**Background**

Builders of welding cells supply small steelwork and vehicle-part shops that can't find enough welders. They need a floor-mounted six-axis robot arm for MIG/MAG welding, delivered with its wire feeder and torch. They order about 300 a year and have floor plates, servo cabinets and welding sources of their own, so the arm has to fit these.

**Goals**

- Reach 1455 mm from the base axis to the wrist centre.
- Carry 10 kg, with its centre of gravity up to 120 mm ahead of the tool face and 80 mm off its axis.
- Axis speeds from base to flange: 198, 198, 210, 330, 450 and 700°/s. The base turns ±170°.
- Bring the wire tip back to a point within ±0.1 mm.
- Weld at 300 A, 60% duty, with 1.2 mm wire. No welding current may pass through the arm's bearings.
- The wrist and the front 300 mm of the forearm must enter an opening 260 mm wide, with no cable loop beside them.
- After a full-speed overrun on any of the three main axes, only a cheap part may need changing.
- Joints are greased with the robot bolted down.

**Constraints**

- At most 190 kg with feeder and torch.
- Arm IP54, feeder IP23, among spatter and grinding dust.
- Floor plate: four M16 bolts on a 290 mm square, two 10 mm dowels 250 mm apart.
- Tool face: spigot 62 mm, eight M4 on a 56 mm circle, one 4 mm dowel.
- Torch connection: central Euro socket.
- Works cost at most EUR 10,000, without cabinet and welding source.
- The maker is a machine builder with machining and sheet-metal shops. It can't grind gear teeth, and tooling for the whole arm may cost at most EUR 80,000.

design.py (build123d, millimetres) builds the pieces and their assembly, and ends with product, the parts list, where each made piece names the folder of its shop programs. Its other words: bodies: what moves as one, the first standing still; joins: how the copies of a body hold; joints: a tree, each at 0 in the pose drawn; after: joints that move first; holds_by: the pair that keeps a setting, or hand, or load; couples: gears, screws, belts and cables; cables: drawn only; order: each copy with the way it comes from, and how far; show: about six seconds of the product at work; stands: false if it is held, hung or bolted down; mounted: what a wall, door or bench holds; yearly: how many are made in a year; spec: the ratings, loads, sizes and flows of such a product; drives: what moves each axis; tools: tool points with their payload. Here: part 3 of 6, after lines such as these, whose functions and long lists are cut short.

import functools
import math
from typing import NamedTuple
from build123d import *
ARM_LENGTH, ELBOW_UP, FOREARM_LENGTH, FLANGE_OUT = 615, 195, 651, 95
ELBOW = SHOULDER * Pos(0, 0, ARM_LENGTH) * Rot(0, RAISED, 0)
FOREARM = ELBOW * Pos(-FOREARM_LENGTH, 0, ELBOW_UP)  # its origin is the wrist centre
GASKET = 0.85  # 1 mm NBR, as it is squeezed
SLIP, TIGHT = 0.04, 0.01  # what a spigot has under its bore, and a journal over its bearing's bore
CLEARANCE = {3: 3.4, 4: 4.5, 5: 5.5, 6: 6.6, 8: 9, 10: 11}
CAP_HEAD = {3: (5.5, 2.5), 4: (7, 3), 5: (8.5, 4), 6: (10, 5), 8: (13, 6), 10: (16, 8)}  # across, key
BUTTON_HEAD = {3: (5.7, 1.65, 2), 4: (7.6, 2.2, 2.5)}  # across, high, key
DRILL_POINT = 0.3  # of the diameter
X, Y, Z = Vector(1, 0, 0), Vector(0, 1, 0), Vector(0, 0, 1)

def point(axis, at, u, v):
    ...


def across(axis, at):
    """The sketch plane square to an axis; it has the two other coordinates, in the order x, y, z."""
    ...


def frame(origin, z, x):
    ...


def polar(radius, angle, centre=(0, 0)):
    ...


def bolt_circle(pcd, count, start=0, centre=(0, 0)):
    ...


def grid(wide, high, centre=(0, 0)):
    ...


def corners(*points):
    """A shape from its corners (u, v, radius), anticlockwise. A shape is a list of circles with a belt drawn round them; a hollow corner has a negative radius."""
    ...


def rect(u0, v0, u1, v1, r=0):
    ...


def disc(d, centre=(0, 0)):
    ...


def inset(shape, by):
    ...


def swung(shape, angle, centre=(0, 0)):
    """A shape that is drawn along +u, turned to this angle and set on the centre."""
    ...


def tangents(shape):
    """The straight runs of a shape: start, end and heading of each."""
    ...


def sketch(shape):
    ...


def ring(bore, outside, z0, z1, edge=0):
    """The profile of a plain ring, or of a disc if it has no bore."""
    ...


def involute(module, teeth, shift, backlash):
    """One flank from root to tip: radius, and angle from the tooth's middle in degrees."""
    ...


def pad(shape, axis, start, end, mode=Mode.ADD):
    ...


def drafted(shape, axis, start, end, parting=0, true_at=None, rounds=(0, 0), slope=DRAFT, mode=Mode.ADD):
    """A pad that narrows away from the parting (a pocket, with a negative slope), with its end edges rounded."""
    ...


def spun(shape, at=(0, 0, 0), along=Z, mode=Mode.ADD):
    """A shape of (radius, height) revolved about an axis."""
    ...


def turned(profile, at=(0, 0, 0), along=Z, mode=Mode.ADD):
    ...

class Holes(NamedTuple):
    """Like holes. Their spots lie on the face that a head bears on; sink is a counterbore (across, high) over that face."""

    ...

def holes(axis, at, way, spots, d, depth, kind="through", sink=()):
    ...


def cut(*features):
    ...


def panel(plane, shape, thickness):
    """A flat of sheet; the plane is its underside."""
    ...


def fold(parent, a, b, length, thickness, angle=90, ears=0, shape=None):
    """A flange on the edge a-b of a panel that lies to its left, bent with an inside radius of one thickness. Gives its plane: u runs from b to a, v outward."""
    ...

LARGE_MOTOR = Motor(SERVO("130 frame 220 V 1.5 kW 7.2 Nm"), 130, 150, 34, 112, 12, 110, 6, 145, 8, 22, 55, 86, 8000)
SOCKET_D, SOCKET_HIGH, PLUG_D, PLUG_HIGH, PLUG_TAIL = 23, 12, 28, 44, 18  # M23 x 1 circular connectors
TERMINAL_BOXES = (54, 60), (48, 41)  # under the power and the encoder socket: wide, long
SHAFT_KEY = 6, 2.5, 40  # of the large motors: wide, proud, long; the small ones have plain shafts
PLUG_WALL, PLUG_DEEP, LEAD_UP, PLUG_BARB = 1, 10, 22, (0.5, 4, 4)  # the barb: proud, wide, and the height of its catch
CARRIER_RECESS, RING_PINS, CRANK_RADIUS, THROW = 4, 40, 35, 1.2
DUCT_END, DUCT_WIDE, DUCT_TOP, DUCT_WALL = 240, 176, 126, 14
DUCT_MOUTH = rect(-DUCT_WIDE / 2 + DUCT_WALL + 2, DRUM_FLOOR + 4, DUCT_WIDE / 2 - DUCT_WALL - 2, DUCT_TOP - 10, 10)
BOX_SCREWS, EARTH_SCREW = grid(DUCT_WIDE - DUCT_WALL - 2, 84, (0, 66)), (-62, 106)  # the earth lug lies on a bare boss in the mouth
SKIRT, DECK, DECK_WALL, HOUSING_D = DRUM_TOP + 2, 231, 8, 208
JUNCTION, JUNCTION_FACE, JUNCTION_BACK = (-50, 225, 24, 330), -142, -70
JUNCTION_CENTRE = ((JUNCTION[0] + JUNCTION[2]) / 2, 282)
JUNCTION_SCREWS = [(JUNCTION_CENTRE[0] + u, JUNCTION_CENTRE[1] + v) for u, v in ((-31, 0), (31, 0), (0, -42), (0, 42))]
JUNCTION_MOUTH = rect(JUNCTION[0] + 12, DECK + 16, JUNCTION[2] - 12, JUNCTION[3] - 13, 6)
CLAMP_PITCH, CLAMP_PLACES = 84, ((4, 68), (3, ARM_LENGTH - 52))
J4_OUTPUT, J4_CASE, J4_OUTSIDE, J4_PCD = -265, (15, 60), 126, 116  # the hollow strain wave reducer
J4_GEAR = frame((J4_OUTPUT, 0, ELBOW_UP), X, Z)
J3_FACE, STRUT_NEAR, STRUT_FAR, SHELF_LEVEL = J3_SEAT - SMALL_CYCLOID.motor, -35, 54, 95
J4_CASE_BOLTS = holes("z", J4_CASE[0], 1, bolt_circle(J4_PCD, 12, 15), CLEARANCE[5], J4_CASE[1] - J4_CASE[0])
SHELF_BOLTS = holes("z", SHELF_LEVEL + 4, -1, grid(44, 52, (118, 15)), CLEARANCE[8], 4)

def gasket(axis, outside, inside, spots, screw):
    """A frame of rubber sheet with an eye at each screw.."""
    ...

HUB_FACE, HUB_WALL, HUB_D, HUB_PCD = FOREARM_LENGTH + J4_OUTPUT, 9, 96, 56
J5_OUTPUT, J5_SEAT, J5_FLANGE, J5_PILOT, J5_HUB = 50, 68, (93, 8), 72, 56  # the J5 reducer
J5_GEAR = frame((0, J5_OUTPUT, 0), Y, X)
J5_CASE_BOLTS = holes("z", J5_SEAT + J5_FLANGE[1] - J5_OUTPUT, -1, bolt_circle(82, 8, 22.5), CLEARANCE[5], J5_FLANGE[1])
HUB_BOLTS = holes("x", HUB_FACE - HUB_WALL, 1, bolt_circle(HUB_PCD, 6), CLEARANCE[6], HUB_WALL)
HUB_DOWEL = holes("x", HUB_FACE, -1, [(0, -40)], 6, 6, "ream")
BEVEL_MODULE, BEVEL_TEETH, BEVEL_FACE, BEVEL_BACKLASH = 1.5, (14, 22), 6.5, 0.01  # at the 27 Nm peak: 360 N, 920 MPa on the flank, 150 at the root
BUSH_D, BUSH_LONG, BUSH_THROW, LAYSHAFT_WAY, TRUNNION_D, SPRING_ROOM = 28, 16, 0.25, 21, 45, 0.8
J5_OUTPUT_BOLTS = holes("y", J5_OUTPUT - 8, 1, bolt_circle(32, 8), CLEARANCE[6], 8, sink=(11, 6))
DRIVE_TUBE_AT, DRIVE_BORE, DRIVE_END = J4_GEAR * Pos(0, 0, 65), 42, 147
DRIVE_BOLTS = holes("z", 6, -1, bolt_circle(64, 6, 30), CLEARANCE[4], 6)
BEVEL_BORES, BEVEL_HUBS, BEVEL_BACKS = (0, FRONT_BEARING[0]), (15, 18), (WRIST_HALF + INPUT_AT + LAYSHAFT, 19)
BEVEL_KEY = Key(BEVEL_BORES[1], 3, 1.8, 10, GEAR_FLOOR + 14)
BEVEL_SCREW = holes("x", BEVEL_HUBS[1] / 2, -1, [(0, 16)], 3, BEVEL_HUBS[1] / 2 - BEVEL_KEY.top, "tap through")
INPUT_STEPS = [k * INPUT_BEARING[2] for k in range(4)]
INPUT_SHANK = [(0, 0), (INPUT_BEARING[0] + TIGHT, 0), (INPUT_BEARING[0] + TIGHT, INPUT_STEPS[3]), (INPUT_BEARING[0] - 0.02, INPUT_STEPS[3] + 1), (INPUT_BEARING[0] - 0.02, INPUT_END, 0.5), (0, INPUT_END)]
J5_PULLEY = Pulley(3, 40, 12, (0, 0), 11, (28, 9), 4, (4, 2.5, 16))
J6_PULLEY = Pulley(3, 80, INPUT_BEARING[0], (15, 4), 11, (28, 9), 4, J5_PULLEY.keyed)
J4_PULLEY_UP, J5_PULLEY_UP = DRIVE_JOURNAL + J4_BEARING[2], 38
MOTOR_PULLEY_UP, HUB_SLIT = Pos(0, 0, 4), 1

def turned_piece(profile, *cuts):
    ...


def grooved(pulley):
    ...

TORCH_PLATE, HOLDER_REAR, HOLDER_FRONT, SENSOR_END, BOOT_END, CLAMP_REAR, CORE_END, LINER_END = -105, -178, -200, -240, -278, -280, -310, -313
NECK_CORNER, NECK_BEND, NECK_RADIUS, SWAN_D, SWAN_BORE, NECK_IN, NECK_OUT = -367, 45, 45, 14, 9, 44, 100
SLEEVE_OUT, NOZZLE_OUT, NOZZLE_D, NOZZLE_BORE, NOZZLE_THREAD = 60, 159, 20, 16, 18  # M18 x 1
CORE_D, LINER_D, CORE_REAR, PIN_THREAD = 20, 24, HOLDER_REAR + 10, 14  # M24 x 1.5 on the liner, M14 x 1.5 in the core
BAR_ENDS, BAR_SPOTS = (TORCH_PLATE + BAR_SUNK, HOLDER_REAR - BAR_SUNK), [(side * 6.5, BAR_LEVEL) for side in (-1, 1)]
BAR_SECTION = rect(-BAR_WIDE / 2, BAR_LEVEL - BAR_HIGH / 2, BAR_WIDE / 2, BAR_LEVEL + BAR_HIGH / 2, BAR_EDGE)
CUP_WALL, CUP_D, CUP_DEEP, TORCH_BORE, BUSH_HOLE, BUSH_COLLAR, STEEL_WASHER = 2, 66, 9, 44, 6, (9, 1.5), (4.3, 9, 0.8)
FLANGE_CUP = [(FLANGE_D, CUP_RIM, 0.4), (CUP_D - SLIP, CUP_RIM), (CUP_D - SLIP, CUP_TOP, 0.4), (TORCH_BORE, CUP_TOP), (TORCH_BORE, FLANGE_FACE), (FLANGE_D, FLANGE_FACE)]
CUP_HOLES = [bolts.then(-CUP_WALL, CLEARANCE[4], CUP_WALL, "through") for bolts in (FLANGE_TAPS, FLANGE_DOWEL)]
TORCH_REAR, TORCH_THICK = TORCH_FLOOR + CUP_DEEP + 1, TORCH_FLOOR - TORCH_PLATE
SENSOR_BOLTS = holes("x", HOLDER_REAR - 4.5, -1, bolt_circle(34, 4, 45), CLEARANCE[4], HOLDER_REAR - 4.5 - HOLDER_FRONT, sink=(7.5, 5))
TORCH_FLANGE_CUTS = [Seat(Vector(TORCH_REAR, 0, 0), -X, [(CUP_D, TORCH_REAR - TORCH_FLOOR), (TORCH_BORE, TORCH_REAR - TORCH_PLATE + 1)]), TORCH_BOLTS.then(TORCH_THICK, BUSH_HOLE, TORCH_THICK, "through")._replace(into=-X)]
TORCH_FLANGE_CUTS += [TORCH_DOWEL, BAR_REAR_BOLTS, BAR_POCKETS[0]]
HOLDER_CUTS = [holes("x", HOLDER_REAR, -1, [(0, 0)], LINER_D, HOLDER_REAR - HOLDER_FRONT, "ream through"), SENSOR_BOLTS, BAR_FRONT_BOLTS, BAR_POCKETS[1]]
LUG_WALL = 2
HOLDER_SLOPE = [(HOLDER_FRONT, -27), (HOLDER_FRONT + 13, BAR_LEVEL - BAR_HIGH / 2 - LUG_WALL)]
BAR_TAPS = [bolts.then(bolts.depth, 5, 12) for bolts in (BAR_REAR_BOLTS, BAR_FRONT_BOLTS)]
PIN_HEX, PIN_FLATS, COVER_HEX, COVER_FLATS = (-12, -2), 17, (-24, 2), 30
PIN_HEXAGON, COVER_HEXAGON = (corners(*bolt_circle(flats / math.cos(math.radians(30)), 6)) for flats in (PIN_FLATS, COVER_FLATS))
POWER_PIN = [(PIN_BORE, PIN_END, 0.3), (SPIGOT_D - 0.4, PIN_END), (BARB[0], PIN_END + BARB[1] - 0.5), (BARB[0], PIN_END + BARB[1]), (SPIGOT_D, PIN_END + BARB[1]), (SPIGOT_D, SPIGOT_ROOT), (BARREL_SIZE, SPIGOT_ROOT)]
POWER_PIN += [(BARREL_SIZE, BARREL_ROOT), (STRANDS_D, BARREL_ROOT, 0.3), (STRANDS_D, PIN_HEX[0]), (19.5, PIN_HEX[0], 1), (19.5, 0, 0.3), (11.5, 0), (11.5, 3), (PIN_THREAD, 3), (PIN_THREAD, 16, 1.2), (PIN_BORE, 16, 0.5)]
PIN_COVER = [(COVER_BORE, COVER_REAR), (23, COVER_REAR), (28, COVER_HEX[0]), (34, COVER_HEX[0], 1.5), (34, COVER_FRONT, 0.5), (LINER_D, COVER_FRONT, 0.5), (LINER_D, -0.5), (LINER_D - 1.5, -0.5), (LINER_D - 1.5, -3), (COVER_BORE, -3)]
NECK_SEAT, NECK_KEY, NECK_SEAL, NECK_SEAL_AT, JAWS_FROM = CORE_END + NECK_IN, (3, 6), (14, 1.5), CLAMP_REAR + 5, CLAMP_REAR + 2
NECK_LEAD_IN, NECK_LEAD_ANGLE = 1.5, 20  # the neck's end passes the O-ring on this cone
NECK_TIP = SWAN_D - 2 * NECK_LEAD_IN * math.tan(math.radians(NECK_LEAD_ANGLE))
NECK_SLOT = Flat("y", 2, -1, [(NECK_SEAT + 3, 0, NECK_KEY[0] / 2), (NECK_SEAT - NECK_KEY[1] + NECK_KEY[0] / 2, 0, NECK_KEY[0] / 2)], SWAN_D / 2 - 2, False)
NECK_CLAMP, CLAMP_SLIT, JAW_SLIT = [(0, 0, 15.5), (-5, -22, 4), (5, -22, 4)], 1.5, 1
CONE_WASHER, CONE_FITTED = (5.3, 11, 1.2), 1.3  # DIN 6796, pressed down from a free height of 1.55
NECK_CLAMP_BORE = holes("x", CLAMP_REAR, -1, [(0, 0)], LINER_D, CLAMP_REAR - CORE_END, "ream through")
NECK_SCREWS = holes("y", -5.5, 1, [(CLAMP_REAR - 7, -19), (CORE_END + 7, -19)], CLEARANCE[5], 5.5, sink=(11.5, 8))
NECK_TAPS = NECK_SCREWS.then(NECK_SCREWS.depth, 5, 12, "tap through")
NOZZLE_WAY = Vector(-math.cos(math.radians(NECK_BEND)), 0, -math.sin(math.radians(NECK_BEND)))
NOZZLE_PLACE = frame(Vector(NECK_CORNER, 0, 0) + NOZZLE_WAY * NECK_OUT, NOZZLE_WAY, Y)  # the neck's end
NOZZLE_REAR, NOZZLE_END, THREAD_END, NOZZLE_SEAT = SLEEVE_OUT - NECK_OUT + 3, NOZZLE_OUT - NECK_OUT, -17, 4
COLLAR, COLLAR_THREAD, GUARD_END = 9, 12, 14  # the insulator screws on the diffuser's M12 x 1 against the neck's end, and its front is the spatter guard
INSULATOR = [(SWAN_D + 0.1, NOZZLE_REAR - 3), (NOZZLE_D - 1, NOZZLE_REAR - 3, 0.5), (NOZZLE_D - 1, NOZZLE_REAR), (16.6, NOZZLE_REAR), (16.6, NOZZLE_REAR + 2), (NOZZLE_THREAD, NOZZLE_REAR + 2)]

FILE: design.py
INSULATOR += [(NOZZLE_THREAD, THREAD_END - 0.75), (16.5, THREAD_END), (16.5, NOZZLE_SEAT), (NOZZLE_BORE - 0.2, NOZZLE_SEAT + 0.5), (NOZZLE_BORE - 0.2, GUARD_END, 0.5), (COLLAR_THREAD, GUARD_END), (COLLAR_THREAD, 0), (SWAN_D + 0.1, 0)]
NOZZLE = [(NOZZLE_THREAD, NOZZLE_REAR, 0.2), (NOZZLE_D, NOZZLE_REAR, 0.3), (NOZZLE_D, NOZZLE_END - 8), (NOZZLE_D - 2, NOZZLE_END), (NOZZLE_BORE, NOZZLE_END), (NOZZLE_BORE, NOZZLE_SEAT + 1.5)]
NOZZLE += [(NOZZLE_THREAD - 1, NOZZLE_SEAT + 1), (NOZZLE_THREAD - 1, THREAD_END + 2), (NOZZLE_THREAD, THREAD_END + 2)]
DIFFUSER_END, DIFFUSER_STEM, TIP_LENGTH, GAS_WAY = 36, 10.5, 22, (6.5, 30)  # the gas passes round the wire liner as far as the cross holes
DIFFUSER = [(5, GAS_WAY[1] - 9 + DRILL_POINT * (GAS_WAY[0] - 5)), (GAS_WAY[0], GAS_WAY[1] - 9), (GAS_WAY[0], -9), (10, -9, 0.8), (10, -2), (8.4, -2), (8.4, 0), (COLLAR_THREAD, 0)]
DIFFUSER += [(COLLAR_THREAD, COLLAR), (DIFFUSER_STEM, COLLAR + 0.75), (DIFFUSER_STEM, DIFFUSER_END, 1), (6, DIFFUSER_END), (6, DIFFUSER_END - 9), (5, DIFFUSER_END - 9)]  # M10 x 1 and M6
GAS_HOLES = [Holes([Vector(*polar(DIFFUSER_STEM / 2, a), GUARD_END + 4)], -Vector(*polar(1, a)), 2.5, 4) for a in (0, 90, 180, 270)]  # a tommy bar in them tightens the diffuser


def lug_shape(d):
    """A round with a lug under it for the torch bar."""
    return [(0, 0, d / 2), *inset(BAR_SECTION, -LUG_WALL)[:2]]


TORCH_FLANGE, TORCH_HOLDER = lug_shape(CUP_D + 6), lug_shape(48)


def make_flange_cup():
    return turned_piece(FLANGE_CUP, *CUP_HOLES)


def make_torch_flange():
    with BuildPart() as flange:
        pad(TORCH_FLANGE, "x", TORCH_PLATE, TORCH_REAR)
        cut(*TORCH_FLANGE_CUTS)
    return flange.part


def make_torch_bar():
    with BuildPart() as bar:
        pad(BAR_SECTION, "x", *BAR_ENDS)
        cut(*BAR_TAPS)
    return bar.part


def make_torch_holder():
    with BuildPart() as holder:
        pad(TORCH_HOLDER, "x", HOLDER_FRONT, HOLDER_REAR)
        pad(corners(HOLDER_SLOPE[0], (HOLDER_FRONT, HOLDER_SLOPE[1][1]), HOLDER_SLOPE[1]), "y", -30, 30, Mode.SUBTRACT)
        cut(*HOLDER_CUTS)
    return holder.part


def with_hexagon(profile, hexagon, start, end):
    with BuildPart() as piece:
        turned(profile)
        extrude(Pos(0, 0, start) * (sketch(disc(40)) - sketch(hexagon)), end - start, dir=Z, mode=Mode.SUBTRACT)
    return piece.part


def make_power_pin():
    return with_hexagon(POWER_PIN, PIN_HEXAGON, *PIN_HEX)


def make_pin_cover():
    return with_hexagon(PIN_COVER, COVER_HEXAGON, *COVER_HEX)


def make_neck_clamp():
    with BuildPart() as clamp:
        pad(NECK_CLAMP, "x", CORE_END, CLAMP_REAR)
        cut(NECK_CLAMP_BORE, NECK_SCREWS, NECK_TAPS)
        pad(rect(-CLAMP_SLIT / 2, -30, CLAMP_SLIT / 2, 0), "x", CORE_END, CLAMP_REAR, Mode.SUBTRACT)
    return clamp.part


def bent_tube(bore, outside, start, out):
    """A tube along the swan neck, from x = start to so far past the corner."""
    corner = Vector(NECK_CORNER, 0, 0)
    with BuildLine(mode=Mode.PRIVATE) as path:
        FilletPolyline((start, 0, 0), corner, corner + NOZZLE_WAY * out, radius=NECK_RADIUS)
    sweep(across("x", start) * (sketch(disc(outside)) - sketch(disc(bore))), path.wire())


def make_swan_neck():
    with BuildPart() as neck:
        bent_tube(SWAN_BORE, SWAN_D, NECK_SEAT, NECK_OUT)
        turned(ring(0, 10, 0, 11), NOZZLE_PLACE.position, -NOZZLE_WAY, Mode.SUBTRACT)
        turned([(NECK_TIP, 0), (SWAN_D + 1, 0), (SWAN_D + 1, NECK_LEAD_IN), (SWAN_D, NECK_LEAD_IN)], (NECK_SEAT, 0, 0), -X, Mode.SUBTRACT)
        cut(NECK_SLOT)
    return neck.part


def make_neck_sleeve():
    with BuildPart() as sleeve:
        bent_tube(SWAN_D + 0.05, 17, CORE_END, SLEEVE_OUT)
    return sleeve.part


def make_insulator():
    return turned_piece(INSULATOR)


def make_nozzle():
    return turned_piece(NOZZLE)


def make_diffuser():
    return turned_piece(DIFFUSER, *GAS_HOLES)


# ---------------------------------------------------------------- sheet metal
SHEET, CLINCH_HOLE = 2, {4: 5.4, 6: 8.7}
BOX_WIDE, BOX_LOW, BOX_HIGH, BOX_END, LID_FACE, LID_DEEP = 216, 8, 158, 310.5, 318, 22
BOX_BACK, LID_FOAM, LUG_THICK = DUCT_END + GASKET, 8, 0.8
BOX_BOLTS = holes("x", BOX_BACK + SHEET, -1, BOX_SCREWS, CLEARANCE[6], SHEET)
BOND_BOLT = holes("z", BOX_HIGH, -1, [(280, -42)], CLEARANCE[6], SHEET)  # it earths the box, which is left bare round it
LID_SEAL = [[(*spot, r) for spot in grid(BOX_WIDE - less, BOX_HIGH - BOX_LOW - less, (0, (BOX_LOW + BOX_HIGH) / 2))] for less, r in ((0, 2), (14, 3))]  # outside, inside
EARTH_PLACES = frame(point("x", DUCT_END, *EARTH_SCREW), X, -Z), frame(BOND_BOLT.spots[0] - Z * SHEET, -Z, -Y)
EARTH_WASHER, EARTH_NUT = ring(6.4, 12, 0, 0.5), (10, 5.2)  # across flats, high
LID_BOLTS = [holes("y", side * (BOX_WIDE / 2 + SHEET + 0.2), -side, [(BOX_END - 7, z) for z in (40, 126)], CLEARANCE[4], SHEET) for side in (-1, 1)]
BASE_PLUGS = [(-76, 82), (-24, 82)]
PLUG_FLANGE, PLUG_HOLES, PLUG_CUT, PLUG_BODY = (43, 113, 5), (32, 103), (35, 86), (93, 30)  # bulkhead housing, size 16 B
PLUG_BOLTS = holes("x", LID_FACE + PLUG_FLANGE[2], -1, [spot for centre in BASE_PLUGS for spot in grid(*PLUG_HOLES, centre)], CLEARANCE[4], PLUG_FLANGE[2])
BASE_FITTINGS = {"grease": (22, 128, 14), "weld": (22, 95, 24), "user": (22, 64, 16), "gas": (22, 36, 14)}  # y, z, hole
BOARD, BOARD_AT, BOARD_HOLES, STANDOFF = (104, 56, 1.6), (72, 83), (96, 48), 8
BOARD_SHAPE = rect(-BOARD[0] / 2, -BOARD[1] / 2, BOARD[0] / 2, BOARD[1] / 2, 3)
CELL_PLUS, CELL_ROWS = 12, (-11, 11)  # each AA holder has two pegs
BOARD_PLACE = frame((LID_FACE - STANDOFF, *BOARD_AT), -X, Z)
BOARD_BOLTS = holes("z", BOARD[2], -1, grid(*BOARD_HOLES), 3.2, BOARD[2])
JUNCTION_PLATE, JUNCTION_SHAPE = 3, rect(JUNCTION[0], DECK + 3, *JUNCTION[2:], 4)
JUNCTION_OUT = JUNCTION_FACE - GASKET - JUNCTION_PLATE
JUNCTION_BOLTS = holes("y", JUNCTION_OUT, 1, JUNCTION_SCREWS, CLEARANCE[4], JUNCTION_PLATE)
JUNCTION_BUSHES = holes("y", JUNCTION_OUT, 1, grid(36, 54, JUNCTION_CENTRE), 12, JUNCTION_PLATE)  # spare ways for the user's leads
CLAMP_INSIDE, CLAMP_WIDE = (62, 18), 14
CLAMP_BOLTS = holes("z", SHEET, -1, [(side * CLAMP_PITCH / 2, 0) for side in (-1, 1)], CLEARANCE[5], SHEET)

FEEDER_FRONT, FEEDER_REAR, FEEDER_NEAR, FEEDER_FAR, FEEDER_LOW, FEEDER_TOP, FEEDER_BEVEL = 125, 420, -57, 105, 116, 316, 23
SHELF, SHELF_THICK, SPACER_D = (86, -31, 405, 99), 4, 20
# The feeder is insulated from the robot: it stands on laminate spacers, whose spigots line the shelf's holes, and its screws have insulating washers.
FEEDER_WASHER, SPACER_SPIGOT, SHELF_GAP = (6.4, 18, 2), 10, 4
FEEDER_BOLTS = holes("z", SHELF_LEVEL, 1, grid(210, 84, (280, 33)), CLEARANCE[6], SHELF_THICK)
WIRE, TORCH_SOCKET = (-19, ELBOW_UP), 63  # y and z of the wire's line
SOCKET_BOLTS = holes("x", FEEDER_FRONT + SHEET, -1, grid(48, 48, WIRE), CLEARANCE[4], SHEET)
FEEDER_FITTINGS = {"gas": (66, 142, 14), "weld": (30, 144, 16), "user": (66, 256, 16)}
# The three fittings stand in a panel, which is made up on the bench and screwed over a window in the front wall.
PANEL_FACE, PANEL_SHAPE = FEEDER_FRONT - SHEET, rect(14, FEEDER_LOW + 4, FEEDER_FAR - 4, FEEDER_TOP - 6, 3)
PANEL_WINDOW = corners((16, 129, 3), (82, 129, 3), (82, 280, 3), (32, 280, 3), (32, 158, 3), (16, 158, 3))
PANEL_BOLTS = holes("x", PANEL_FACE, 1, [(22, 166), (22, 219), (22, 296), (91, 132), (91, 219), (91, 296)], CLEARANCE[4], SHEET)
SOCKET_BODY, SOCKET_COLLAR, WIRE_INLET = 32, 41, 16  # the live brass, the insulation round it, and the inlet's M16 x 1.5
DOOR_TOP, DOOR_LIP, DOOR_OPEN, LATCH_AT, LATCH_TRAVEL = 280, 17, 117, (267, 161), 6
HINGE_AT, HINGE_KNUCKLE, HINGE_LEAF = (FEEDER_NEAR + SHEET / 2, DOOR_TOP + 1.7), (3, 15), (0.8, 8)  # across and long; thick and wide
SWITCH_AT, SNAP_CUT = (66, 262), (20, 45)  # the switch is in the rear wall; it has the same cut-out as the latch
LATCH_PLACE = frame(point("y", FEEDER_NEAR, *LATCH_AT), -Y, X)
DRIVE_FOOT = holes("z", FEEDER_LOW, 1, grid(130, 36, (278, 28)), CLEARANCE[5], SHEET)
HOOD_TOP_BOLTS = holes("z", FEEDER_TOP, -1, [(x, y) for x in (FEEDER_FRONT + 13, FEEDER_REAR - 13) for y in (-8, 76)], CLEARANCE[4], SHEET)
HOOD_SIDE_BOLTS = holes("y", FEEDER_FAR, -1, [(x, FEEDER_LOW + 13) for x in (160, 385)], CLEARANCE[4], SHEET)
VENTS = [(x, z + step) for x in (195, 272, 349) for z in (150, 250) for step in (0, 14, 28)]
SPACER_HIGH = FEEDER_LOW - SHELF_LEVEL - SHELF_THICK
SPACER = [(CLEARANCE[6], 0.2 - SHELF_THICK), (SPACER_SPIGOT - 0.2, 0.2 - SHELF_THICK, 0.3), (SPACER_SPIGOT - 0.2, 0), (SPACER_D, 0, 0.5), (SPACER_D, SPACER_HIGH, 0.5), (CLEARANCE[6], SPACER_HIGH)]


def clinch_holes(bolts, gap, size):
    return bolts.then(gap, CLINCH_HOLE[size], SHEET, "through")


def round_holes(axis, at, way, fittings):
    return [holes(axis, at, way, [(u, v)], d, SHEET) for u, v, d in fittings.values()]


def pan(plane, wide, high, deep):
    """A tray with its outer face in the plane."""
    # Its corners close to 0.3, and are filled with seam sealer, which isn't drawn
    base = grid(wide - 4 * SHEET, high - 4 * SHEET)
    panel(plane, corners(*base), SHEET)
    for a, b in zip(base, (*base[1:], base[0])):
        fold(plane, a, b, deep - 2 * SHEET, SHEET, ears=SHEET - 0.3)


def make_connector_box():
    with BuildPart() as box:
        pan(Plane((BOX_BACK, 0, (BOX_LOW + BOX_HIGH) / 2), x_dir=Y, z_dir=X), BOX_WIDE, BOX_HIGH - BOX_LOW, BOX_END - BOX_BACK)
        pad(DUCT_MOUTH, "x", BOX_BACK, BOX_BACK + SHEET, Mode.SUBTRACT)
        cut(BOX_BOLTS, BOND_BOLT, *(clinch_holes(bolts, SHEET + 0.2, 4) for bolts in LID_BOLTS))
    return box.part


def make_box_gasket():
    return gasket("x", rect(-DUCT_WIDE / 2, BOX_LOW + 2 * SHEET, DUCT_WIDE / 2, DUCT_TOP, 3), DUCT_MOUTH, BOX_SCREWS, 6)


def make_lid_seal():
    """Closed-cell foam, stuck into the lid."""
    with BuildPart() as seal:
        pad(corners(*LID_SEAL[0]), "x", -LID_FOAM, 0)
        pad(corners(*LID_SEAL[1]), "x", -LID_FOAM, 0, Mode.SUBTRACT)
    return seal.part

def make_connector_lid():
    over = 2 * SHEET + 0.4
    with BuildPart() as lid:
        pan(Plane((LID_FACE, 0, (BOX_LOW + BOX_HIGH) / 2), x_dir=-Y, z_dir=-X), BOX_WIDE + over, BOX_HIGH - BOX_LOW + over, LID_DEEP)
        for centre in BASE_PLUGS:
            pad(corners(*((*spot, 3) for spot in grid(*PLUG_CUT, centre))), "x", LID_FACE - SHEET, LID_FACE, Mode.SUBTRACT)
        cut(clinch_holes(PLUG_BOLTS, PLUG_FLANGE[2], 4), *LID_BOLTS, *round_holes("x", LID_FACE, -1, BASE_FITTINGS), BOARD_BOLTS.placed(BOARD_PLACE).then(BOARD[2] + STANDOFF - SHEET, 4.2, SHEET, "through"))
    return lid.part


def make_junction_plate():
    with BuildPart() as plate:
        pad(JUNCTION_SHAPE, "y", JUNCTION_OUT, JUNCTION_OUT + JUNCTION_PLATE)
        cut(JUNCTION_BOLTS, JUNCTION_BUSHES)
    return plate.part


def make_junction_gasket():
    return gasket("y", JUNCTION_SHAPE, JUNCTION_MOUTH, JUNCTION_SCREWS, 4)


def make_harness_clamp():
    """A saddle over the rubber insert that holds the flat harness.."""
    half, foot = CLAMP_INSIDE[0] / 2 - SHEET, CLAMP_PITCH / 2 + 7 - CLAMP_INSIDE[0] / 2 - 2 * SHEET
    with BuildPart() as clamp:
        top = panel(Plane.XY.offset(CLAMP_INSIDE[1]), rect(-half, -CLAMP_WIDE / 2, half, CLAMP_WIDE / 2), SHEET)
        for side in (-1, 1):
            leg = fold(top, (side * half, -side * CLAMP_WIDE / 2), (side * half, side * CLAMP_WIDE / 2), CLAMP_INSIDE[1] - 3 * SHEET, SHEET, -90)
            fold(leg, (CLAMP_WIDE, CLAMP_INSIDE[1] - 3 * SHEET), (0, CLAMP_INSIDE[1] - 3 * SHEET), foot, SHEET)
        cut(CLAMP_BOLTS)
    return clamp.part


def make_feeder_shelf():
    base = grid(SHELF[2] - SHELF[0], SHELF[3] - SHELF[1] - 4 * SHELF_THICK, ((SHELF[0] + SHELF[2]) / 2, (SHELF[1] + SHELF[3]) / 2))
    with BuildPart() as shelf:
        floor = panel(Plane.XY.offset(SHELF_LEVEL), corners(*base), SHELF_THICK)
        for a, b in (base[:2], base[2:]):
            fold(floor, a, b, FEEDER_LOW - SHELF_GAP - SHELF_LEVEL - 2 * SHELF_THICK, SHELF_THICK)
        cut(SHELF_BOLTS, FEEDER_BOLTS._replace(d=SPACER_SPIGOT))
    return shelf.part


def make_feeder_spacer():
    return turned_piece(SPACER)


def make_feeder_chassis():
    """Floor, end walls with their tabs, a lip for the hood, and one for the door and its latch."""
    near, far, bend, ear = FEEDER_NEAR + 3 * SHEET, FEEDER_FAR - 3 * SHEET, 2 * SHEET, 2 * SHEET - 0.3
    base = [(FEEDER_FRONT + bend, near), (FEEDER_REAR - bend, near), (FEEDER_REAR - bend, far), (FEEDER_FRONT + bend, far)]
    wide, high, bevel = far - near, FEEDER_TOP - SHEET - FEEDER_LOW - 2 * bend, FEEDER_BEVEL - 7
    front = corners((-ear, 0), (wide + 1.7, 0), (wide + 1.7, high), (bevel, high), (-ear, high - bevel - ear))
    rear = corners((-1.7, 0), (wide + ear, 0), (wide + ear, high - bevel - ear), (wide - bevel, high), (-1.7, high))
    with BuildPart() as chassis:
        floor = panel(Plane.XY.offset(FEEDER_LOW), corners(*base), SHEET)
        for a, b, shape, tab in ((base[3], base[0], front, (wide + 1.7, bevel + 3)), (base[1], base[2], rear, (wide - bevel - 3, -1.7))):
            wall = fold(floor, a, b, high, SHEET, shape=shape)
            fold(wall, (tab[0], high), (tab[1], high), 16, SHEET)
        fold(floor, base[2], base[3], 18, SHEET)
        fold(floor, base[0], base[1], DOOR_LIP, SHEET)
        cut(SOCKET_BOLTS, DRIVE_FOOT, holes("x", FEEDER_FRONT, 1, [WIRE], SOCKET_COLLAR + 0.5, SHEET), holes("x", FEEDER_REAR, -1, [WIRE], WIRE_INLET, SHEET))
        pad(PANEL_WINDOW, "x", FEEDER_FRONT, FEEDER_FRONT + SHEET, Mode.SUBTRACT)
        pad(corners(*grid(*SNAP_CUT, SWITCH_AT)), "x", FEEDER_REAR - SHEET, FEEDER_REAR, Mode.SUBTRACT)
        cut(clinch_holes(FEEDER_BOLTS, FEEDER_LOW - SHELF_LEVEL, 6), *(clinch_holes(bolts, SHEET, 4) for bolts in (HOOD_TOP_BOLTS, HOOD_SIDE_BOLTS, PANEL_BOLTS)))
    return chassis.part


def make_feeder_panel():
    with BuildPart() as plate:
        pad(PANEL_SHAPE, "x", PANEL_FACE, FEEDER_FRONT)
        cut(PANEL_BOLTS, *round_holes("x", PANEL_FACE, 1, FEEDER_FITTINGS))
    return plate.part


def make_feeder_hood():
    length, far, trim = FEEDER_REAR - FEEDER_FRONT, FEEDER_FAR - 2 * SHEET, 2 * SHEET * math.tan(math.radians(22.5))
    near, slope = FEEDER_NEAR + FEEDER_BEVEL + trim, FEEDER_BEVEL * math.sqrt(2) - 2 * trim
    with BuildPart() as hood:
        top = panel(Plane.XY.offset(FEEDER_TOP - SHEET), rect(FEEDER_FRONT, near, FEEDER_REAR, far), SHEET)
        fold(top, (FEEDER_REAR, far), (FEEDER_FRONT, far), FEEDER_TOP - FEEDER_LOW - 2 * SHEET, SHEET, -90)
        bevel = fold(top, (FEEDER_FRONT, near), (FEEDER_REAR, near), slope, SHEET, -45)
        fold(bevel, (length, slope), (0, slope), 8, SHEET, -45)
        for u, v in VENTS:
            pad([(u - 27, v, 3), (u + 27, v, 3)], "y", FEEDER_FAR - SHEET, FEEDER_FAR, Mode.SUBTRACT)
        cut(HOOD_TOP_BOLTS, HOOD_SIDE_BOLTS)
    return hood.part


def make_feeder_door():
    """It hangs from the hood on a piano hinge."""
    with BuildPart() as door:
        pad(rect(FEEDER_FRONT, FEEDER_LOW, FEEDER_REAR, DOOR_TOP), "y", FEEDER_NEAR, FEEDER_NEAR + SHEET)
        pad(corners(*grid(*SNAP_CUT, LATCH_AT)), "y", FEEDER_NEAR, FEEDER_NEAR + SHEET, Mode.SUBTRACT)
    return door.part


def make_battery_board():
    """Two lithium cells keep the six encoders counting while the cabinet is off.."""
    with BuildPart() as board:
        pad(BOARD_SHAPE, "z", 0, BOARD[2])
        cut(BOARD_BOLTS, holes("z", 0, 1, [spot for y in CELL_ROWS for spot in ((CELL_PLUS - 2.75, y - 6), (CELL_PLUS - 49.23, y + 6))], 2.6, BOARD[2]))
    return board.part


# ---------------------------------------------------------------- standard parts
def hex_socket(key, top, deep):
    pad(corners(*bolt_circle(key / math.cos(math.radians(30)), 6)), "z", top - deep, top, Mode.SUBTRACT)


@functools.cache
def make_screw(standard, d, length):
    tip = (d, -length, min(0.12 * d, 0.6))
    with BuildPart() as screw:
        if standard == "ISO4762":
            turned([(0, -length), tip, (d, 0), (CAP_HEAD[d][0], 0), (CAP_HEAD[d][0], d, 0.09 * d), (0, d)])
            hex_socket(CAP_HEAD[d][1], d, 0.55 * d)
        elif standard == "ISO7380":
            head, high, key = BUTTON_HEAD[d]
            spun(corners((0, -length), (d / 2 - tip[2], -length), (d / 2, tip[2] - length), (d / 2, 0), (head / 2, 0), (head / 2, 0.3 * high), (0.3 * head, high, 0.4 * head), (0, high)))
            hex_socket(key, high, 0.6 * high)
        else:
            turned([(0, -length), tip, (d, 0), (0, 0)])
            hex_socket(d / 2, 0, min(0.5 * d, 0.5 * length))
    return screw.part


def make_dowel(d, length):
    return turned_piece(ring(0, d, 0, length, 0.1 * d))


# A reducer's carrier is centred by its spigot, so the pin that clocks it bears on two lands only, and is free along the radius
DIAMOND_D, DIAMOND_HEAD, DIAMOND_SHANK, DIAMOND_LONG, DIAMOND_LAND, DIAMOND_WAIST = 6, 5.97, 7.5, 14, 1.5, 4.4


def make_diamond_pin():
    """Its lands lie on y."""
    land, rim, waist = DIAMOND_LAND / 2, math.sqrt(DIAMOND_HEAD**2 - DIAMOND_LAND**2) / 2, DIAMOND_WAIST / 2
    with BuildPart() as pin:
        turned([(0, 0), (DIAMOND_D + TIGHT, 0, 0.6), (DIAMOND_D + TIGHT, DIAMOND_SHANK), (DIAMOND_HEAD, DIAMOND_SHANK), (DIAMOND_HEAD, DIAMOND_LONG, 0.6), (0, DIAMOND_LONG)])
        relief = corners((waist, 0), (land, -rim), (land, -DIAMOND_D), (DIAMOND_D, -DIAMOND_D), (DIAMOND_D, DIAMOND_D), (land, DIAMOND_D), (land, rim))
        for angle in (0, 180):
            pad(swung(relief, angle), "z", DIAMOND_SHANK, DIAMOND_LONG, Mode.SUBTRACT)
    return pin.part


def make_o_ring(bore, cord):
    with BuildPart() as o_ring:
        Torus((bore + cord) / 2, cord / 2)
    return o_ring.part


def ball_row(bore, outside, wide, play, mode):
    with Locations((0, 0, wide / 2)):
        Torus((bore + outside) / 4, 0.12 * (outside - bore) + play, mode=mode)


def make_inner_ring(bore, outside, wide):
    shoulder = bore + 0.32 * (outside - bore)
    with BuildPart() as race:
        turned([(bore, 0, 0.3), (shoulder, 0), (shoulder, wide), (bore, wide, 0.3)])
        ball_row(bore, outside, wide, 0.05, Mode.SUBTRACT)
    return race.part


def make_outer_ring(bore, outside, wide):
    with BuildPart() as race:
        turned(ring(bore + 0.32 * (outside - bore) + 0.4, outside, 0, wide, 0.3))
        ball_row(bore, outside, wide, 0, Mode.ADD)
    return race.part


def make_lip_seal(shaft, outside, wide):
    middle = (shaft + outside) / 2
    return turned_piece([(shaft - 0.3, 0.6 * wide), (middle - 1, 0), (outside + 0.2, 0, 0.3), (outside + 0.2, wide), (middle + 1, wide), (middle + 1, 0.3 * wide), (middle, 0.3 * wide), (shaft + 1.4, 0.8 * wide), (shaft - 0.3, 0.8 * wide)])


def make_sealing_cap(d, wide):
    return turned_piece([(0, 0), (d + 0.2, 0), (d + 0.2, wide, 0.5), (d - 4, wide), (d - 4, 1.2), (0, 1.2)])


def make_wave_spring(bore, outside):
    """It is drawn 0.3 higher than its room."""
    crests = [((k - 3) * outside / 4, -0.15 + k % 2 * (SPRING_ROOM + 0.1)) for k in range(7)]
    with BuildPart() as spring:
        turned(ring(bore, outside, -1, 2))
        pad(corners(*crests, *((u, v + 0.2) for u, v in crests[::-1])), "y", -outside, outside, Mode.INTERSECT)
    return spring.part


def make_key(key):
    with BuildPart() as piece:
        pad(key._replace(at=0).shape(), "x", 0, key.side)
    return piece.part


def make_clinch_nut(d):
    body, high, shank = {4: (7.9, 2, 5.4), 6: (11, 4, 8.7)}[d]
    return turned_piece([(d, -0.9), (shank, -0.9), (shank, 0), (body, 0), (body, high), (d, high)])


def make_earth_nut():
    with BuildPart() as nut:
        pad(corners(*bolt_circle(EARTH_NUT[0] / math.cos(math.radians(30)), 6)), "z", 0, EARTH_NUT[1])
        cut(holes("z", 0, 1, [(0, 0)], 6, EARTH_NUT[1]))
    return nut.part


def make_standoff():
    return turned_piece(ring(3, 4.2, 0, STANDOFF))


def make_stop_pin(stop):
    return turned_piece(stop.pin())


def make_buffer(stop):
    """A sleeve that is stretched over its pin."""
    return turned_piece(ring(0.95 * stop.d, stop.buffer, 0, stop.proud, 1))


def make_cable_bush(hole, cable, collar=3):
    """The hole squeezes its wall by an eighth; with no cable it is a blind plug."""
    free = hole + (0.14 * (hole - cable) if cable else 0.6)
    return turned_piece([(cable, -7), (free, -7, 0.6), (free, 0), (hole + 2 * collar, 0), (hole + 2 * collar, 2.5, 1), (cable, 2.5)])


# ---------------------------------------------------------------- motors
def motor_levels(motor):
    """Depths under the face: front shield, stator, brake and rear shield; and the bearings' bore, outside and width."""
    bearing = motor.shaft + motor.side // 43, round(0.4 * motor.side), round(0.115 * motor.side)
    return -bearing[2] - 2, (-0.22 * motor.body, -0.58 * motor.body), (-0.68 * motor.body, -motor.body + bearing[2] + 2), bearing


def motor_sockets(motor):
    """Where the power and the encoder plug of a large motor sit."""
    return [frame((motor.side / 2 + motor.terminal, 0, -motor.socket), X, Z), frame((motor.cap_d / 2 + 1 + motor.terminal, 0, -motor.body - motor.cap / 2), X, Z)]


@functools.cache
def make_motor_case(motor):
    half, room, notch = motor.side / 2, round(0.86 * motor.side), CAP_HEAD[motor.bolt][0] / 2 + 1.2
    shield, _, (_, rear), bearing = motor_levels(motor)
    end, large = -motor.body - motor.cap, motor.side > 100
    with BuildPart() as case:
        pad(rect(-half, -half, half, half, motor.side / 9), "z", -motor.body, 0)
        for u, v in bolt_circle(motor.pcd, 4, 45):
            pad([(u, v, notch), (1.4 * u, 1.4 * v, notch + 0.32 * half)], "z", -motor.body, -motor.flange, Mode.SUBTRACT)
        if large:
            turned([(0, end), (motor.cap_d, end, 3), (motor.cap_d, -motor.body), (0, -motor.body)])
            for angle in range(45, 316, 15):
                pad([(*polar(motor.cap_d / 2 - 1.5, angle), 1.5), (*polar(motor.cap_d / 2 + 2, angle), 1.5)], "z", end, -motor.body - 6, Mode.SUBTRACT)
            pad(rect(0, -15, motor.cap_d / 2 + 1, 15, 2), "z", end + 1, -motor.body)
            for at, box in zip(motor_sockets(motor), TERMINAL_BOXES):
                if motor.terminal:
                    drafted(corners(*((*spot, 4) for spot in grid(*box, (0, at.position.Z)))), "x", 0, at.position.X, rounds=(0, 1.5))
                turned(ring(0, SOCKET_D, -2, SOCKET_HIGH, 0.8), at.position, X)
            drafted([(0, -0.42 * motor.body, 19), (0, -0.72 * motor.body, 19)], "x", -half + 1, -half - 1.5, slope=0.5)
            for spot in grid(44, motor.side):
                pad(disc(5, spot), "z", -0.86 * motor.body, -motor.flange - 6, Mode.SUBTRACT)
        else:
            with BuildPart(mode=Mode.PRIVATE) as cap:
                pad(corners(*grid(motor.cap_d, motor.cap_d)), "z", end, -motor.body)
                chamfer(cap.edges().filter_by(Axis.Z), 0.3 * motor.side)
                chamfer(cap.faces().sort_by(Axis.Z)[0].edges(), 1.5)
            add(cap.part)
            pad(rect(half - 1, -9, half + 12, 9, 2), "z", -motor.socket - 9, -motor.socket + 9)
        groove = [(motor.pilot - SLIP, 1.6), (motor.pilot - 3.2, 1.6), (motor.pilot - 3.2, 4.3), (motor.pilot - SLIP, 4.3)] if large else []
        turned([(0, 0), (motor.pilot - SLIP, 0), *groove, (motor.pilot - SLIP, motor.spigot, 0.5), (0, motor.spigot)])
        way, cap = bearing[0] + 0.2, 0.8 * motor.cap_d
        inside = [(0, end + 3), (cap, end + 3), (cap, -motor.body - 2), (way, -motor.body - 2), (way, -motor.body), (bearing[1], -motor.body), (bearing[1], rear), (room, rear)]
        turned([*inside, (room, shield), (bearing[1], shield), (bearing[1], -2), (way, -2), (way, motor.spigot), (0, motor.spigot)], mode=Mode.SUBTRACT)
        cut(motor.bolts())
    return case.part


def make_stator(motor):
    """A laminated core with twelve wound teeth."""
    (top, low), room, bore = motor_levels(motor)[1], round(0.86 * motor.side), 0.5 * motor.side
    with BuildPart() as stator:
        turned(ring(bore + 1, room, low, top))
        with PolarLocations(0.335 * motor.side, 12), Locations((0, 0, (top + low) / 2)):
            Box(0.11 * motor.side, 0.13 * motor.side, top - low + 0.14 * motor.body)
    return stator.part


def brake_disc(motor):
    top, low = motor_levels(motor)[2]
    return top - 0.15 * (top - low), top - 0.3 * (top - low)


def make_rotor(motor):
    """Shaft, magnets, and the brake's friction disc."""
    shield, (top, low), (_, rear), bearing = motor_levels(motor)
    journal, core, shaft, (high, deep) = bearing[0] - 0.02, bearing[0] + 4, motor.shaft - 0.02, brake_disc(motor)
    profile = [(0, -motor.body - 0.55 * motor.cap), (0.6 * journal, -motor.body - 0.55 * motor.cap), (0.6 * journal, -motor.body - 1), (journal, -motor.body - 1), (journal, rear - 1.9), (core, rear - 1.9)]
    profile += [(core, deep), (0.66 * motor.side, deep), (0.66 * motor.side, high), (core, high), (core, low), (0.5 * motor.side, low), (0.5 * motor.side, top), (core, top), (core, shield - 0.1), (journal, shield - 0.1)]
    with BuildPart() as rotor:
        turned([*profile, (journal, motor.spigot), (shaft, motor.spigot + 1), (shaft, motor.reach, 0.5), (0, motor.reach)])
        if motor.side > 100:
            wide, proud, long = SHAFT_KEY
            pad([(0, motor.reach - long, wide / 2), (0, motor.reach - 6, wide / 2)], "x", 0, motor.shaft / 2 + proud)
            cut(shaft_tap(motor))
    return rotor.part


def shaft_tap(motor):
    return holes("z", motor.reach, -1, [(0, 0)], 6, 16, "tap")


def make_brake(motor):
    """Coil, armature and pressure plate, round the rotor's disc."""
    (top, low), (high, deep), room, way = motor_levels(motor)[2], brake_disc(motor), round(0.86 * motor.side), motor_levels(motor)[3][0] + 7
    slot = 0.66 * motor.side + 1
    return turned_piece([(way, low), (room, low), (room, top), (way, top), (way, high + 0.15), (slot, high + 0.15), (slot, deep - 0.15), (way, deep - 0.15)])


def make_encoder(motor):
    return turned_piece(ring(0.6 * motor_levels(motor)[3][0] + 0.4, 0.66 * motor.cap_d, -motor.body - 0.7 * motor.cap, -motor.body - 2, 1))


def make_motor_bearing(motor):
    bore, outside, wide = motor_levels(motor)[3]
    return turned_piece(ring(bore + 0.04, outside, 0, wide, 0.3))


def motor_bearings(motor):
    return [Pos(0, 0, motor_levels(motor)[0]), Pos(0, 0, -motor.body)]


def make_motor_plug():
    """A keyed right-angle plug; the cable leaves along +x."""
    with BuildPart() as plug:
        turned([(SOCKET_D, 1), (PLUG_D, 1, 1), (PLUG_D, SOCKET_HIGH + 2, 1), (PLUG_D - 4, SOCKET_HIGH + 2), (PLUG_D - 4, PLUG_HIGH, 2), (0, PLUG_HIGH), (0, SOCKET_HIGH), (SOCKET_D, SOCKET_HIGH)])
        turned(ring(0, 18, 0, PLUG_TAIL, 1), (0, 0, PLUG_HIGH - 12), X)
    return plug.part


def flat_socket(plug, at, sunk):
    """The housing that a flat plug goes over, with the barb for its latch."""
    rear, (proud, wide, catch) = plug.insert()[0][0], PLUG_BARB
    with BuildPart() as housing:
        pad(plug.insert(), "z", -sunk, PLUG_DEEP)
        pad(corners((rear - proud, catch), (rear, catch), (rear, catch + 5 * proud)), "y", -wide / 2, wide / 2)
    add(at * housing.part)


def make_flat_plug(plug):
    """The latch is a tongue in its rear wall."""
    rear, top, (proud, wide, catch) = plug.insert()[0][0] - PLUG_WALL, LEAD_UP + plug.lead / 2 + 2, PLUG_BARB
    with BuildPart() as hood:
        pad(inset(plug.insert(), -PLUG_WALL), "z", 1, top)
        pad(corners((rear, top - 8), (rear + 8, top), (rear, top)), "y", -10, 10, Mode.SUBTRACT)
        pad(plug.insert(), "z", 0, PLUG_DEEP, Mode.SUBTRACT)
        pad(rect(-wide / 2 - 0.2, catch, wide / 2 + 0.2, catch + 6 * proud), "x", rear, rear + PLUG_WALL, Mode.SUBTRACT)
        for side in (-1, 1):
            pad(corners(*grid(0.5, PLUG_DEEP, (side * (wide / 2 + 1.5), PLUG_DEEP / 2))), "x", rear, rear + PLUG_WALL, Mode.SUBTRACT)
    return hood.part


def make_motor_pulley(pulley):
    """Its hub is slit to the bore, and half across behind the clamp."""
    rim, end, hub = pulley.nose[1], pulley.nose[1] + pulley.wide, pulley.nose[0] / 2
    with BuildPart() as wheel:
        turned([(pulley.bore, 0, 0.3), (2 * hub, 0, 0.5), (2 * hub, rim - 1), (pulley.hub[0], rim - 1), (pulley.hub[0], rim), (pulley.d, rim), (pulley.d, end), (pulley.hub[0], end), (pulley.hub[0], end + 1), (pulley.bore, end + 1)])
        grooved(pulley)
        pad(rect(0, -HUB_SLIT / 2, hub + 1, HUB_SLIT / 2), "z", 0, rim - 1, Mode.SUBTRACT)
        pad(rect(0, -hub - 1, hub + 1, hub + 1), "z", rim - 1 - HUB_SLIT, rim - 1, Mode.SUBTRACT)
        cut(pulley.clamp_screw(), pulley.clamp_tap())
    return wheel.part


def make_belt(large, small, centres):
    """From the large pulley at the origin to the small one on +x; its teeth are drawn on the two free runs."""
    path, (tooth, deep) = [(0, 0, large.d / 2), (centres, 0, small.d / 2)], large.groove
    with BuildPart() as belt:
        with BuildSketch(Plane.XY.offset(1)):
            add(sketch(inset(path, -0.35 * large.pitch)))
            add(sketch(path), mode=Mode.SUBTRACT)
            spots = []
            for start, end, heading in tangents(path):
                count = int((math.dist(start, end) - 24) / large.pitch)
                spots += [Pos(polar(12 + large.pitch * (k + 0.5), heading, start)) * Rot(0, 0, heading) for k in range(count)]
            with Locations(spots):
                Rectangle(0.8 * tooth, 1.8 * deep * 0.8)
        extrude(amount=large.wide - 2 - (large.pitch > 3))
    return belt.part


# ---------------------------------------------------------------- reducers and bevel gears
def cycloid_levels(gear):
    """Heights of the rear bearing, the two discs, the crank gears and the front bearing; and the bearings' width."""
    wide = 12 * gear.size
    rear = -gear.back + 4
    discs = rear + wide + 2, rear + 2 * wide + 2.5
    return rear, discs, discs[1] + wide + 2, discs[1] + wide + 1.5, wide


def make_cycloid_case(gear):
    rear, discs, _, front, wide = cycloid_levels(gear)
    bore, pilot, nose = 140 * gear.size, gear.pilot - SLIP, gear.output - 7
    groove = [(pilot, -8), (gear.pilot - 3.2, -8), (gear.pilot - 3.2, -5.3), (pilot, -5.3)]
    with BuildPart() as case:
        outer = [(pilot, -gear.back, 1), *groove, (pilot, 0), (gear.outside, 0, 0.5), (gear.outside, gear.flange, 1), (gear.pilot - 1, gear.flange), (gear.pilot - 1, nose, 1)]
        turned([(bore, -gear.back), *outer, (gear.carrier + 0.2, nose), (gear.carrier + 0.2, front + wide), (bore, front + wide)])
        with PolarLocations(bore / 2, RING_PINS), Locations((0, 0, (rear + wide + front) / 2)):
            Cylinder(2.5 * gear.size, front - rear - wide)
        cut(gear.bolts())
    return case.part


def make_cycloid_carrier(gear):
    """Output flange, three posts and the rear plate."""
    rear, discs, gears, front, wide = cycloid_levels(gear)
    k, top, groove = gear.size, discs[1] + wide + 1.5, 40 * gear.size
    with BuildPart() as carrier:
        turned([(39 * k, rear - 2), (126 * k, rear - 2), (126 * k, rear - 0.05), (120 * k, rear - 0.05), (120 * k, rear + wide), (39 * k, rear + wide)])
        face = [(groove + 5.2, gear.output), (groove + 5.2, gear.output - 1.6), (groove, gear.output - 1.6), (groove, gear.output)]
        turned([(28 * k, top), (120 * k, top), (120 * k, front + wide + 0.05), (gear.carrier - SLIP, front + wide + 0.05), (gear.carrier - SLIP, gear.output, 0.5), *face, (28 * k, gear.output)])
        for spot in bolt_circle(88 * k, 3, 60):
            pad(disc(28 * k, spot), "z", rear + wide, top)
        for spot in bolt_circle(2 * CRANK_RADIUS * k, 3):
            pad(disc(46 * k, spot), "z", top, gears + 7.5 * k, Mode.SUBTRACT)
            pad(disc(18 * k, spot), "z", rear - 2, gears + 16 * k, Mode.SUBTRACT)
        cut(gear.carrier_taps(), gear.dowel())
    return carrier.part


def make_cycloid_disc(gear):
    """It is drawn about its own centre, which stands one throw off the axis."""
    k, wide = gear.size, cycloid_levels(gear)[4]
    with BuildPart() as wheel:
        with BuildSketch():
            Circle((67.3 - THROW) * k)
            with PolarLocations((67.3 - THROW + 0.8) * k, RING_PINS - 1):
                Circle(3.2 * k, mode=Mode.SUBTRACT)
            Circle(20 * k, mode=Mode.SUBTRACT)
            with PolarLocations(CRANK_RADIUS * k, 3):
                Circle(12 * k, mode=Mode.SUBTRACT)
            with PolarLocations(44 * k, 3, 60):
                Circle((14.3 + THROW) * k, mode=Mode.SUBTRACT)
        extrude(amount=wide)
    return wheel.part


def cycloid_discs(gear):
    return [Pos(side * THROW * gear.size, 0, level) for side, level in zip((1, -1), cycloid_levels(gear)[1])]


def make_crankshaft(gear):
    """Two opposed eccentrics, and the first stage's wheel."""
    rear, discs, gears, _, wide = cycloid_levels(gear)
    with BuildPart() as crank:
        turned(ring(0, 18 * gear.size - SLIP, rear, gears + 16 * gear.size))
        for side, level in zip((1, -1), discs):
            pad(disc(24 * gear.size - SLIP, (side * THROW * gear.size, 0)), "z", level, level + wide)
        turned(ring(0, 45 * gear.size, gears, gears + 7 * gear.size, 0.5))
    return crank.part


def make_main_bearing(gear):
    return turned_piece(ring(120 * gear.size + 0.06, 140 * gear.size, 0, cycloid_levels(gear)[4], 0.5))


def main_bearings(gear):
    return [Pos(0, 0, cycloid_levels(gear)[k]) for k in (0, 3)]


def input_gear_top(gear):
    return gear.motor + cycloid_levels(gear)[2] + 9 * gear.size


def make_input_gear(gear):
    """In the motor's frame: keyed on its shaft, and drawn home by a screw."""
    top, reach, (wide, proud, _) = input_gear_top(gear), LARGE_MOTOR.reach, SHAFT_KEY
    seat = reach + input_screw(gear) - 12
    with BuildPart() as pinion:
        sleeve = [(LARGE_MOTOR.shaft, 8, 0.5), (34, 8, 0.5), (34, reach + 4, 1), (24.6 * gear.size, reach + 4), (24.6 * gear.size, top, 0.5)]
        turned([*sleeve, (10.5, top), (10.5, seat), (CLEARANCE[6], seat), (CLEARANCE[6], reach), (LARGE_MOTOR.shaft, reach)])
        pad(rect(0, -wide / 2 - 0.01, LARGE_MOTOR.shaft / 2 + proud + 0.3, wide / 2 + 0.01), "z", 8, reach, Mode.SUBTRACT)
    return pinion.part


def input_screw(gear):
    return 25 if gear.size == 1 else 60


J4_SEALS = {"front": ((50, 58, 4), Pos(0, 0, 24)), "rear": ((74, 82, 4), Pos(0, 0, 64) * Rot(180, 0, 0))}  # both run on the wave generator's hollow shaft


def make_j4_reducer_case():
    rear = [(90, J4_CASE[1]), (90, 64, 0.5), (J4_SEALS["rear"][0][1], 64), (J4_SEALS["rear"][0][1], 58.5), (100.2, 58.5)]
    return turned_piece([(106, J4_CASE[0]), (J4_OUTSIDE - SLIP, J4_CASE[0], 0.5), (J4_OUTSIDE - SLIP, J4_CASE[1], 1), *rear, (100.2, 45), (103, 45), (103, 28.5), (106, 28.5)], J4_CASE_BOLTS)


J4_OUTPUT_TAPS = HUB_BOLTS.then(HUB_WALL, 6, 13).placed(J4_GEAR.inverse() * ELBOW.inverse() * FOREARM)
J4_INPUT_TAPS = DRIVE_BOLTS.placed(J4_GEAR.inverse() * DRIVE_TUBE_AT).then(DRIVE_BOLTS.depth, 4, 8)
J4_OUTPUT_DOWEL = HUB_DOWEL._replace(into=X).placed(J4_GEAR.inverse() * ELBOW.inverse() * FOREARM)


def make_j4_flexspline():
    """The output hub with the flexible cup."""
    return turned_piece([(42, 0), (HUB_D - SLIP, 0, 0.5), (HUB_D - SLIP, 15.45), (88, 15.45), (88, 28.55), (100, 28.55), (100, 58), (98, 58), (98, 30), (58, 30), (58, 22), (42, 22)], J4_OUTPUT_TAPS, J4_OUTPUT_DOWEL)


def make_j4_wave_generator():
    return turned_piece([(DRIVE_BORE, 23), (50, 23, 0.5), (50, 46), (97.8, 46), (97.8, 58), (74, 58), (74, 65), (48, 65, 0.5), (48, 62), (DRIVE_BORE, 62)], J4_INPUT_TAPS)


def make_j4_roller_bearing():
    return turned_piece(ring(88.06, 106, 15.5, 28.5, 0.5))


def make_j5_reducer_case():
    seat, flange = J5_SEAT - J5_OUTPUT, J5_SEAT - J5_OUTPUT + J5_FLANGE[1]
    outer = [(J5_PILOT - SLIP, 8, 0.5), (J5_PILOT - SLIP, seat), (J5_FLANGE[0], seat), (J5_FLANGE[0], flange, 0.5), (66, flange), (66, 35, 1)]
    return turned_piece([(64, 8), *outer, (J5_PULLEY.bore + 0.06, 35), (J5_PULLEY.bore + 0.06, 30), (52.2, 30), (52.2, 22), (55, 22), (55, 16.5), (64, 16.5)], J5_CASE_BOLTS)


J5_OUTPUT_TAPS = J5_OUTPUT_BOLTS.then(8, 6, 10).placed(J5_GEAR.inverse())


def make_j5_flexspline():
    return turned_piece([(0, 0), (J5_HUB - SLIP, 0, 0.5), (J5_HUB - SLIP, 8.45), (50, 8.45), (50, 16.55), (52, 16.55), (52, 29), (50.6, 29), (50.6, 17.5), (0, 17.5)], J5_OUTPUT_TAPS)


def make_j5_wave_generator():
    shaft = J5_PULLEY.bore - 0.02
    return turned_piece([(0, 22), (50.4, 22), (50.4, 29), (16, 29), (16, 29.9), (shaft, 29.9), (shaft, 58, 0.5), (0, 58)], J5_PULLEY.key(J5_PULLEY_UP).way())


def make_j5_roller_bearing():
    return turned_piece(ring(50.06, 64, 8.5, 16.5, 0.3))


def make_bevel_gear(k):
    """The origin is the apex of its pitch cone. k: 0 the pinion with its shaft, 1 the wheel."""
    teeth, cone = BEVEL_TEETH[k], math.atan2(BEVEL_TEETH[k], BEVEL_TEETH[1 - k])
    reach, virtual = BEVEL_MODULE * math.hypot(*BEVEL_TEETH) / 2, teeth / math.cos(cone)
    along, out = Vector(math.sin(cone), 0, math.cos(cone)), Vector(math.cos(cone), 0, -math.sin(cone))
    toe, tip, under, pitch = 1 - BEVEL_FACE / reach, along * reach + out * 0.95 * BEVEL_MODULE, along * reach - out * 1.7 * BEVEL_MODULE, BEVEL_MODULE * virtual / 2
    flank = [(r, 180 / virtual - a) for r, a in involute(BEVEL_MODULE, virtual, 0, BEVEL_BACKLASH)]
    gap = [polar(r, -a) for r, a in flank] + [(pitch + 2 * BEVEL_MODULE, side * 1.4 * BEVEL_MODULE) for side in (-1, 1)] + [polar(r, a) for r, a in flank[::-1]]
    with BuildPart() as cutter:
        loft([Face(Wire.make_polygon([(along * reach + out * (u - pitch) + Y * v) * size for u, v in gap])) for size in (toe - 0.08, 1.08)], ruled=True)
    with BuildPart() as gear:
        back = [(2 * under.X, under.Z), (BEVEL_HUBS[k], under.Z), (BEVEL_HUBS[k], BEVEL_BACKS[k], 0.3), (BEVEL_BORES[k], BEVEL_BACKS[k], *[0.4] * k)]
        turned([(BEVEL_BORES[k], under.Z * toe), (2 * under.X * toe, under.Z * toe), (2 * tip.X * toe, tip.Z * toe), (2 * tip.X, tip.Z), *back])
        with PolarLocations(0, teeth, 180 / teeth * k):
            add(cutter.part, mode=Mode.SUBTRACT)
        if k:
            pad(rect(0, -BEVEL_KEY.side / 2, BEVEL_KEY.top + 0.2, BEVEL_KEY.side / 2), "z", 0, BEVEL_BACKS[k], Mode.SUBTRACT)
            cut(BEVEL_SCREW)
        else:
            turned(INPUT_SHANK, (0, 0, BEVEL_BACKS[k]))
            cut(J6_PULLEY.key(BEVEL_BACKS[k] + INPUT_STEPS[3]).way())
    return gear.part


# ---------------------------------------------------------------- torch and feeder units, connectors
def make_shock_sensor():
    """Its case, in the wrist's frame."""
    with BuildPart() as sensor:
        outer = [(42, -HOLDER_FRONT, 0.5), (42, -HOLDER_FRONT + 12, 1.5), (38, -HOLDER_FRONT + 12), (38, -SENSOR_END), (28, -SENSOR_END), (28, -CLAMP_REAR, 0.5)]
        turned([(LINER_D, -HOLDER_FRONT), *outer, (LINER_D, -CLAMP_REAR)], along=-X)
        cut(SENSOR_BOLTS.then(SENSOR_BOLTS.depth, 4, 9))
    return sensor.part


def make_sensor_liner():
    """It insulates the core, and its lip reaches over the neck sleeve. Under the clamp it is slit.."""
    with BuildPart() as liner:
        turned([(CORE_D, -CORE_REAR), (LINER_D - 0.02, -CORE_REAR, 0.8), (LINER_D - 0.02, -LINER_END, 0.8), (17.2, -LINER_END), (17.2, -CORE_END), (CORE_D, -CORE_END)], along=-X)
        pad(rect(-JAW_SLIT / 2, -LINER_D, JAW_SLIT / 2, 0), "x", LINER_END, CLAMP_REAR, Mode.SUBTRACT)
    return liner.part


def make_sensor_core():
    """It carries current, wire and gas.."""
    bore, gland, (wide, long) = SWAN_D + 0.02, SWAN_D + 1.6 * NECK_SEAL[1], NECK_KEY
    groove = [(bore, 1 - NECK_SEAL_AT), (gland, 1 - NECK_SEAL_AT), (gland, -1 - NECK_SEAL_AT), (bore, -1 - NECK_SEAL_AT)]
    socket = [(SWAN_D - 0.02, -CORE_END, 0.5), (SWAN_D - 0.02, -JAWS_FROM), (bore, -JAWS_FROM), *groove, (bore, -NECK_SEAT), (8, -NECK_SEAT)]
    with BuildPart() as core:
        turned([(PIN_THREAD, -CORE_REAR), (CORE_D, -CORE_REAR), (CORE_D, -CORE_END), *socket, (8, 19 - CORE_REAR), (PIN_THREAD, 19 - CORE_REAR)], along=-X)
        pad(rect(-JAW_SLIT / 2, -CORE_D, JAW_SLIT / 2, CORE_D), "x", CORE_END, JAWS_FROM, Mode.SUBTRACT)
        pad(rect(SWAN_BORE / 2, 0.01 - wide / 2, bore / 2 + 1, wide / 2 - 0.01), "x", NECK_SEAT, NECK_SEAT - long + wide / 2)
    return core.part


def make_sensor_boot():
    """It is stretched over the sensor's neck."""
    with BuildPart() as boot:
        outside = (19, -SENSOR_END, 1), (20, -SENSOR_END + 9, 8), (17.5, -SENSOR_END + 16, 5), (19, -SENSOR_END + 24, 5), (16, -BOOT_END, 1)
        spun(corners((13.3, -SENSOR_END), *outside, (13.3, -BOOT_END)), along=-X)
        pad(corners((SENSOR_END - 14, 16), (SENSOR_END - 2, 16), (SENSOR_END - 2, 25, 1.5), (SENSOR_END - 9, 24, 3)), "y", -4, 4)
    return boot.part

def make_cone_washer():
    bore, outside, thick = CONE_WASHER
    return turned_piece([(bore, CONE_FITTED - thick), (outside, 0), (outside, thick), (bore, CONE_FITTED)])


def make_contact_tip():
    return turned_piece([(1.4, -7), (6, -7, 0.5), (6, 0), (8, 0), (8, TIP_LENGTH - 8), (4.5, TIP_LENGTH), (1.4, TIP_LENGTH)])


ROLL_D, ROLL_WIDE, ROLL_PITCH, FEED_PLATE, FEED_CENTRE = 30, 12, 52, (-4, 8), 278
ROLL_SPOTS = grid(ROLL_PITCH, ROLL_D + 0.4, (FEED_CENTRE, WIRE[1]))
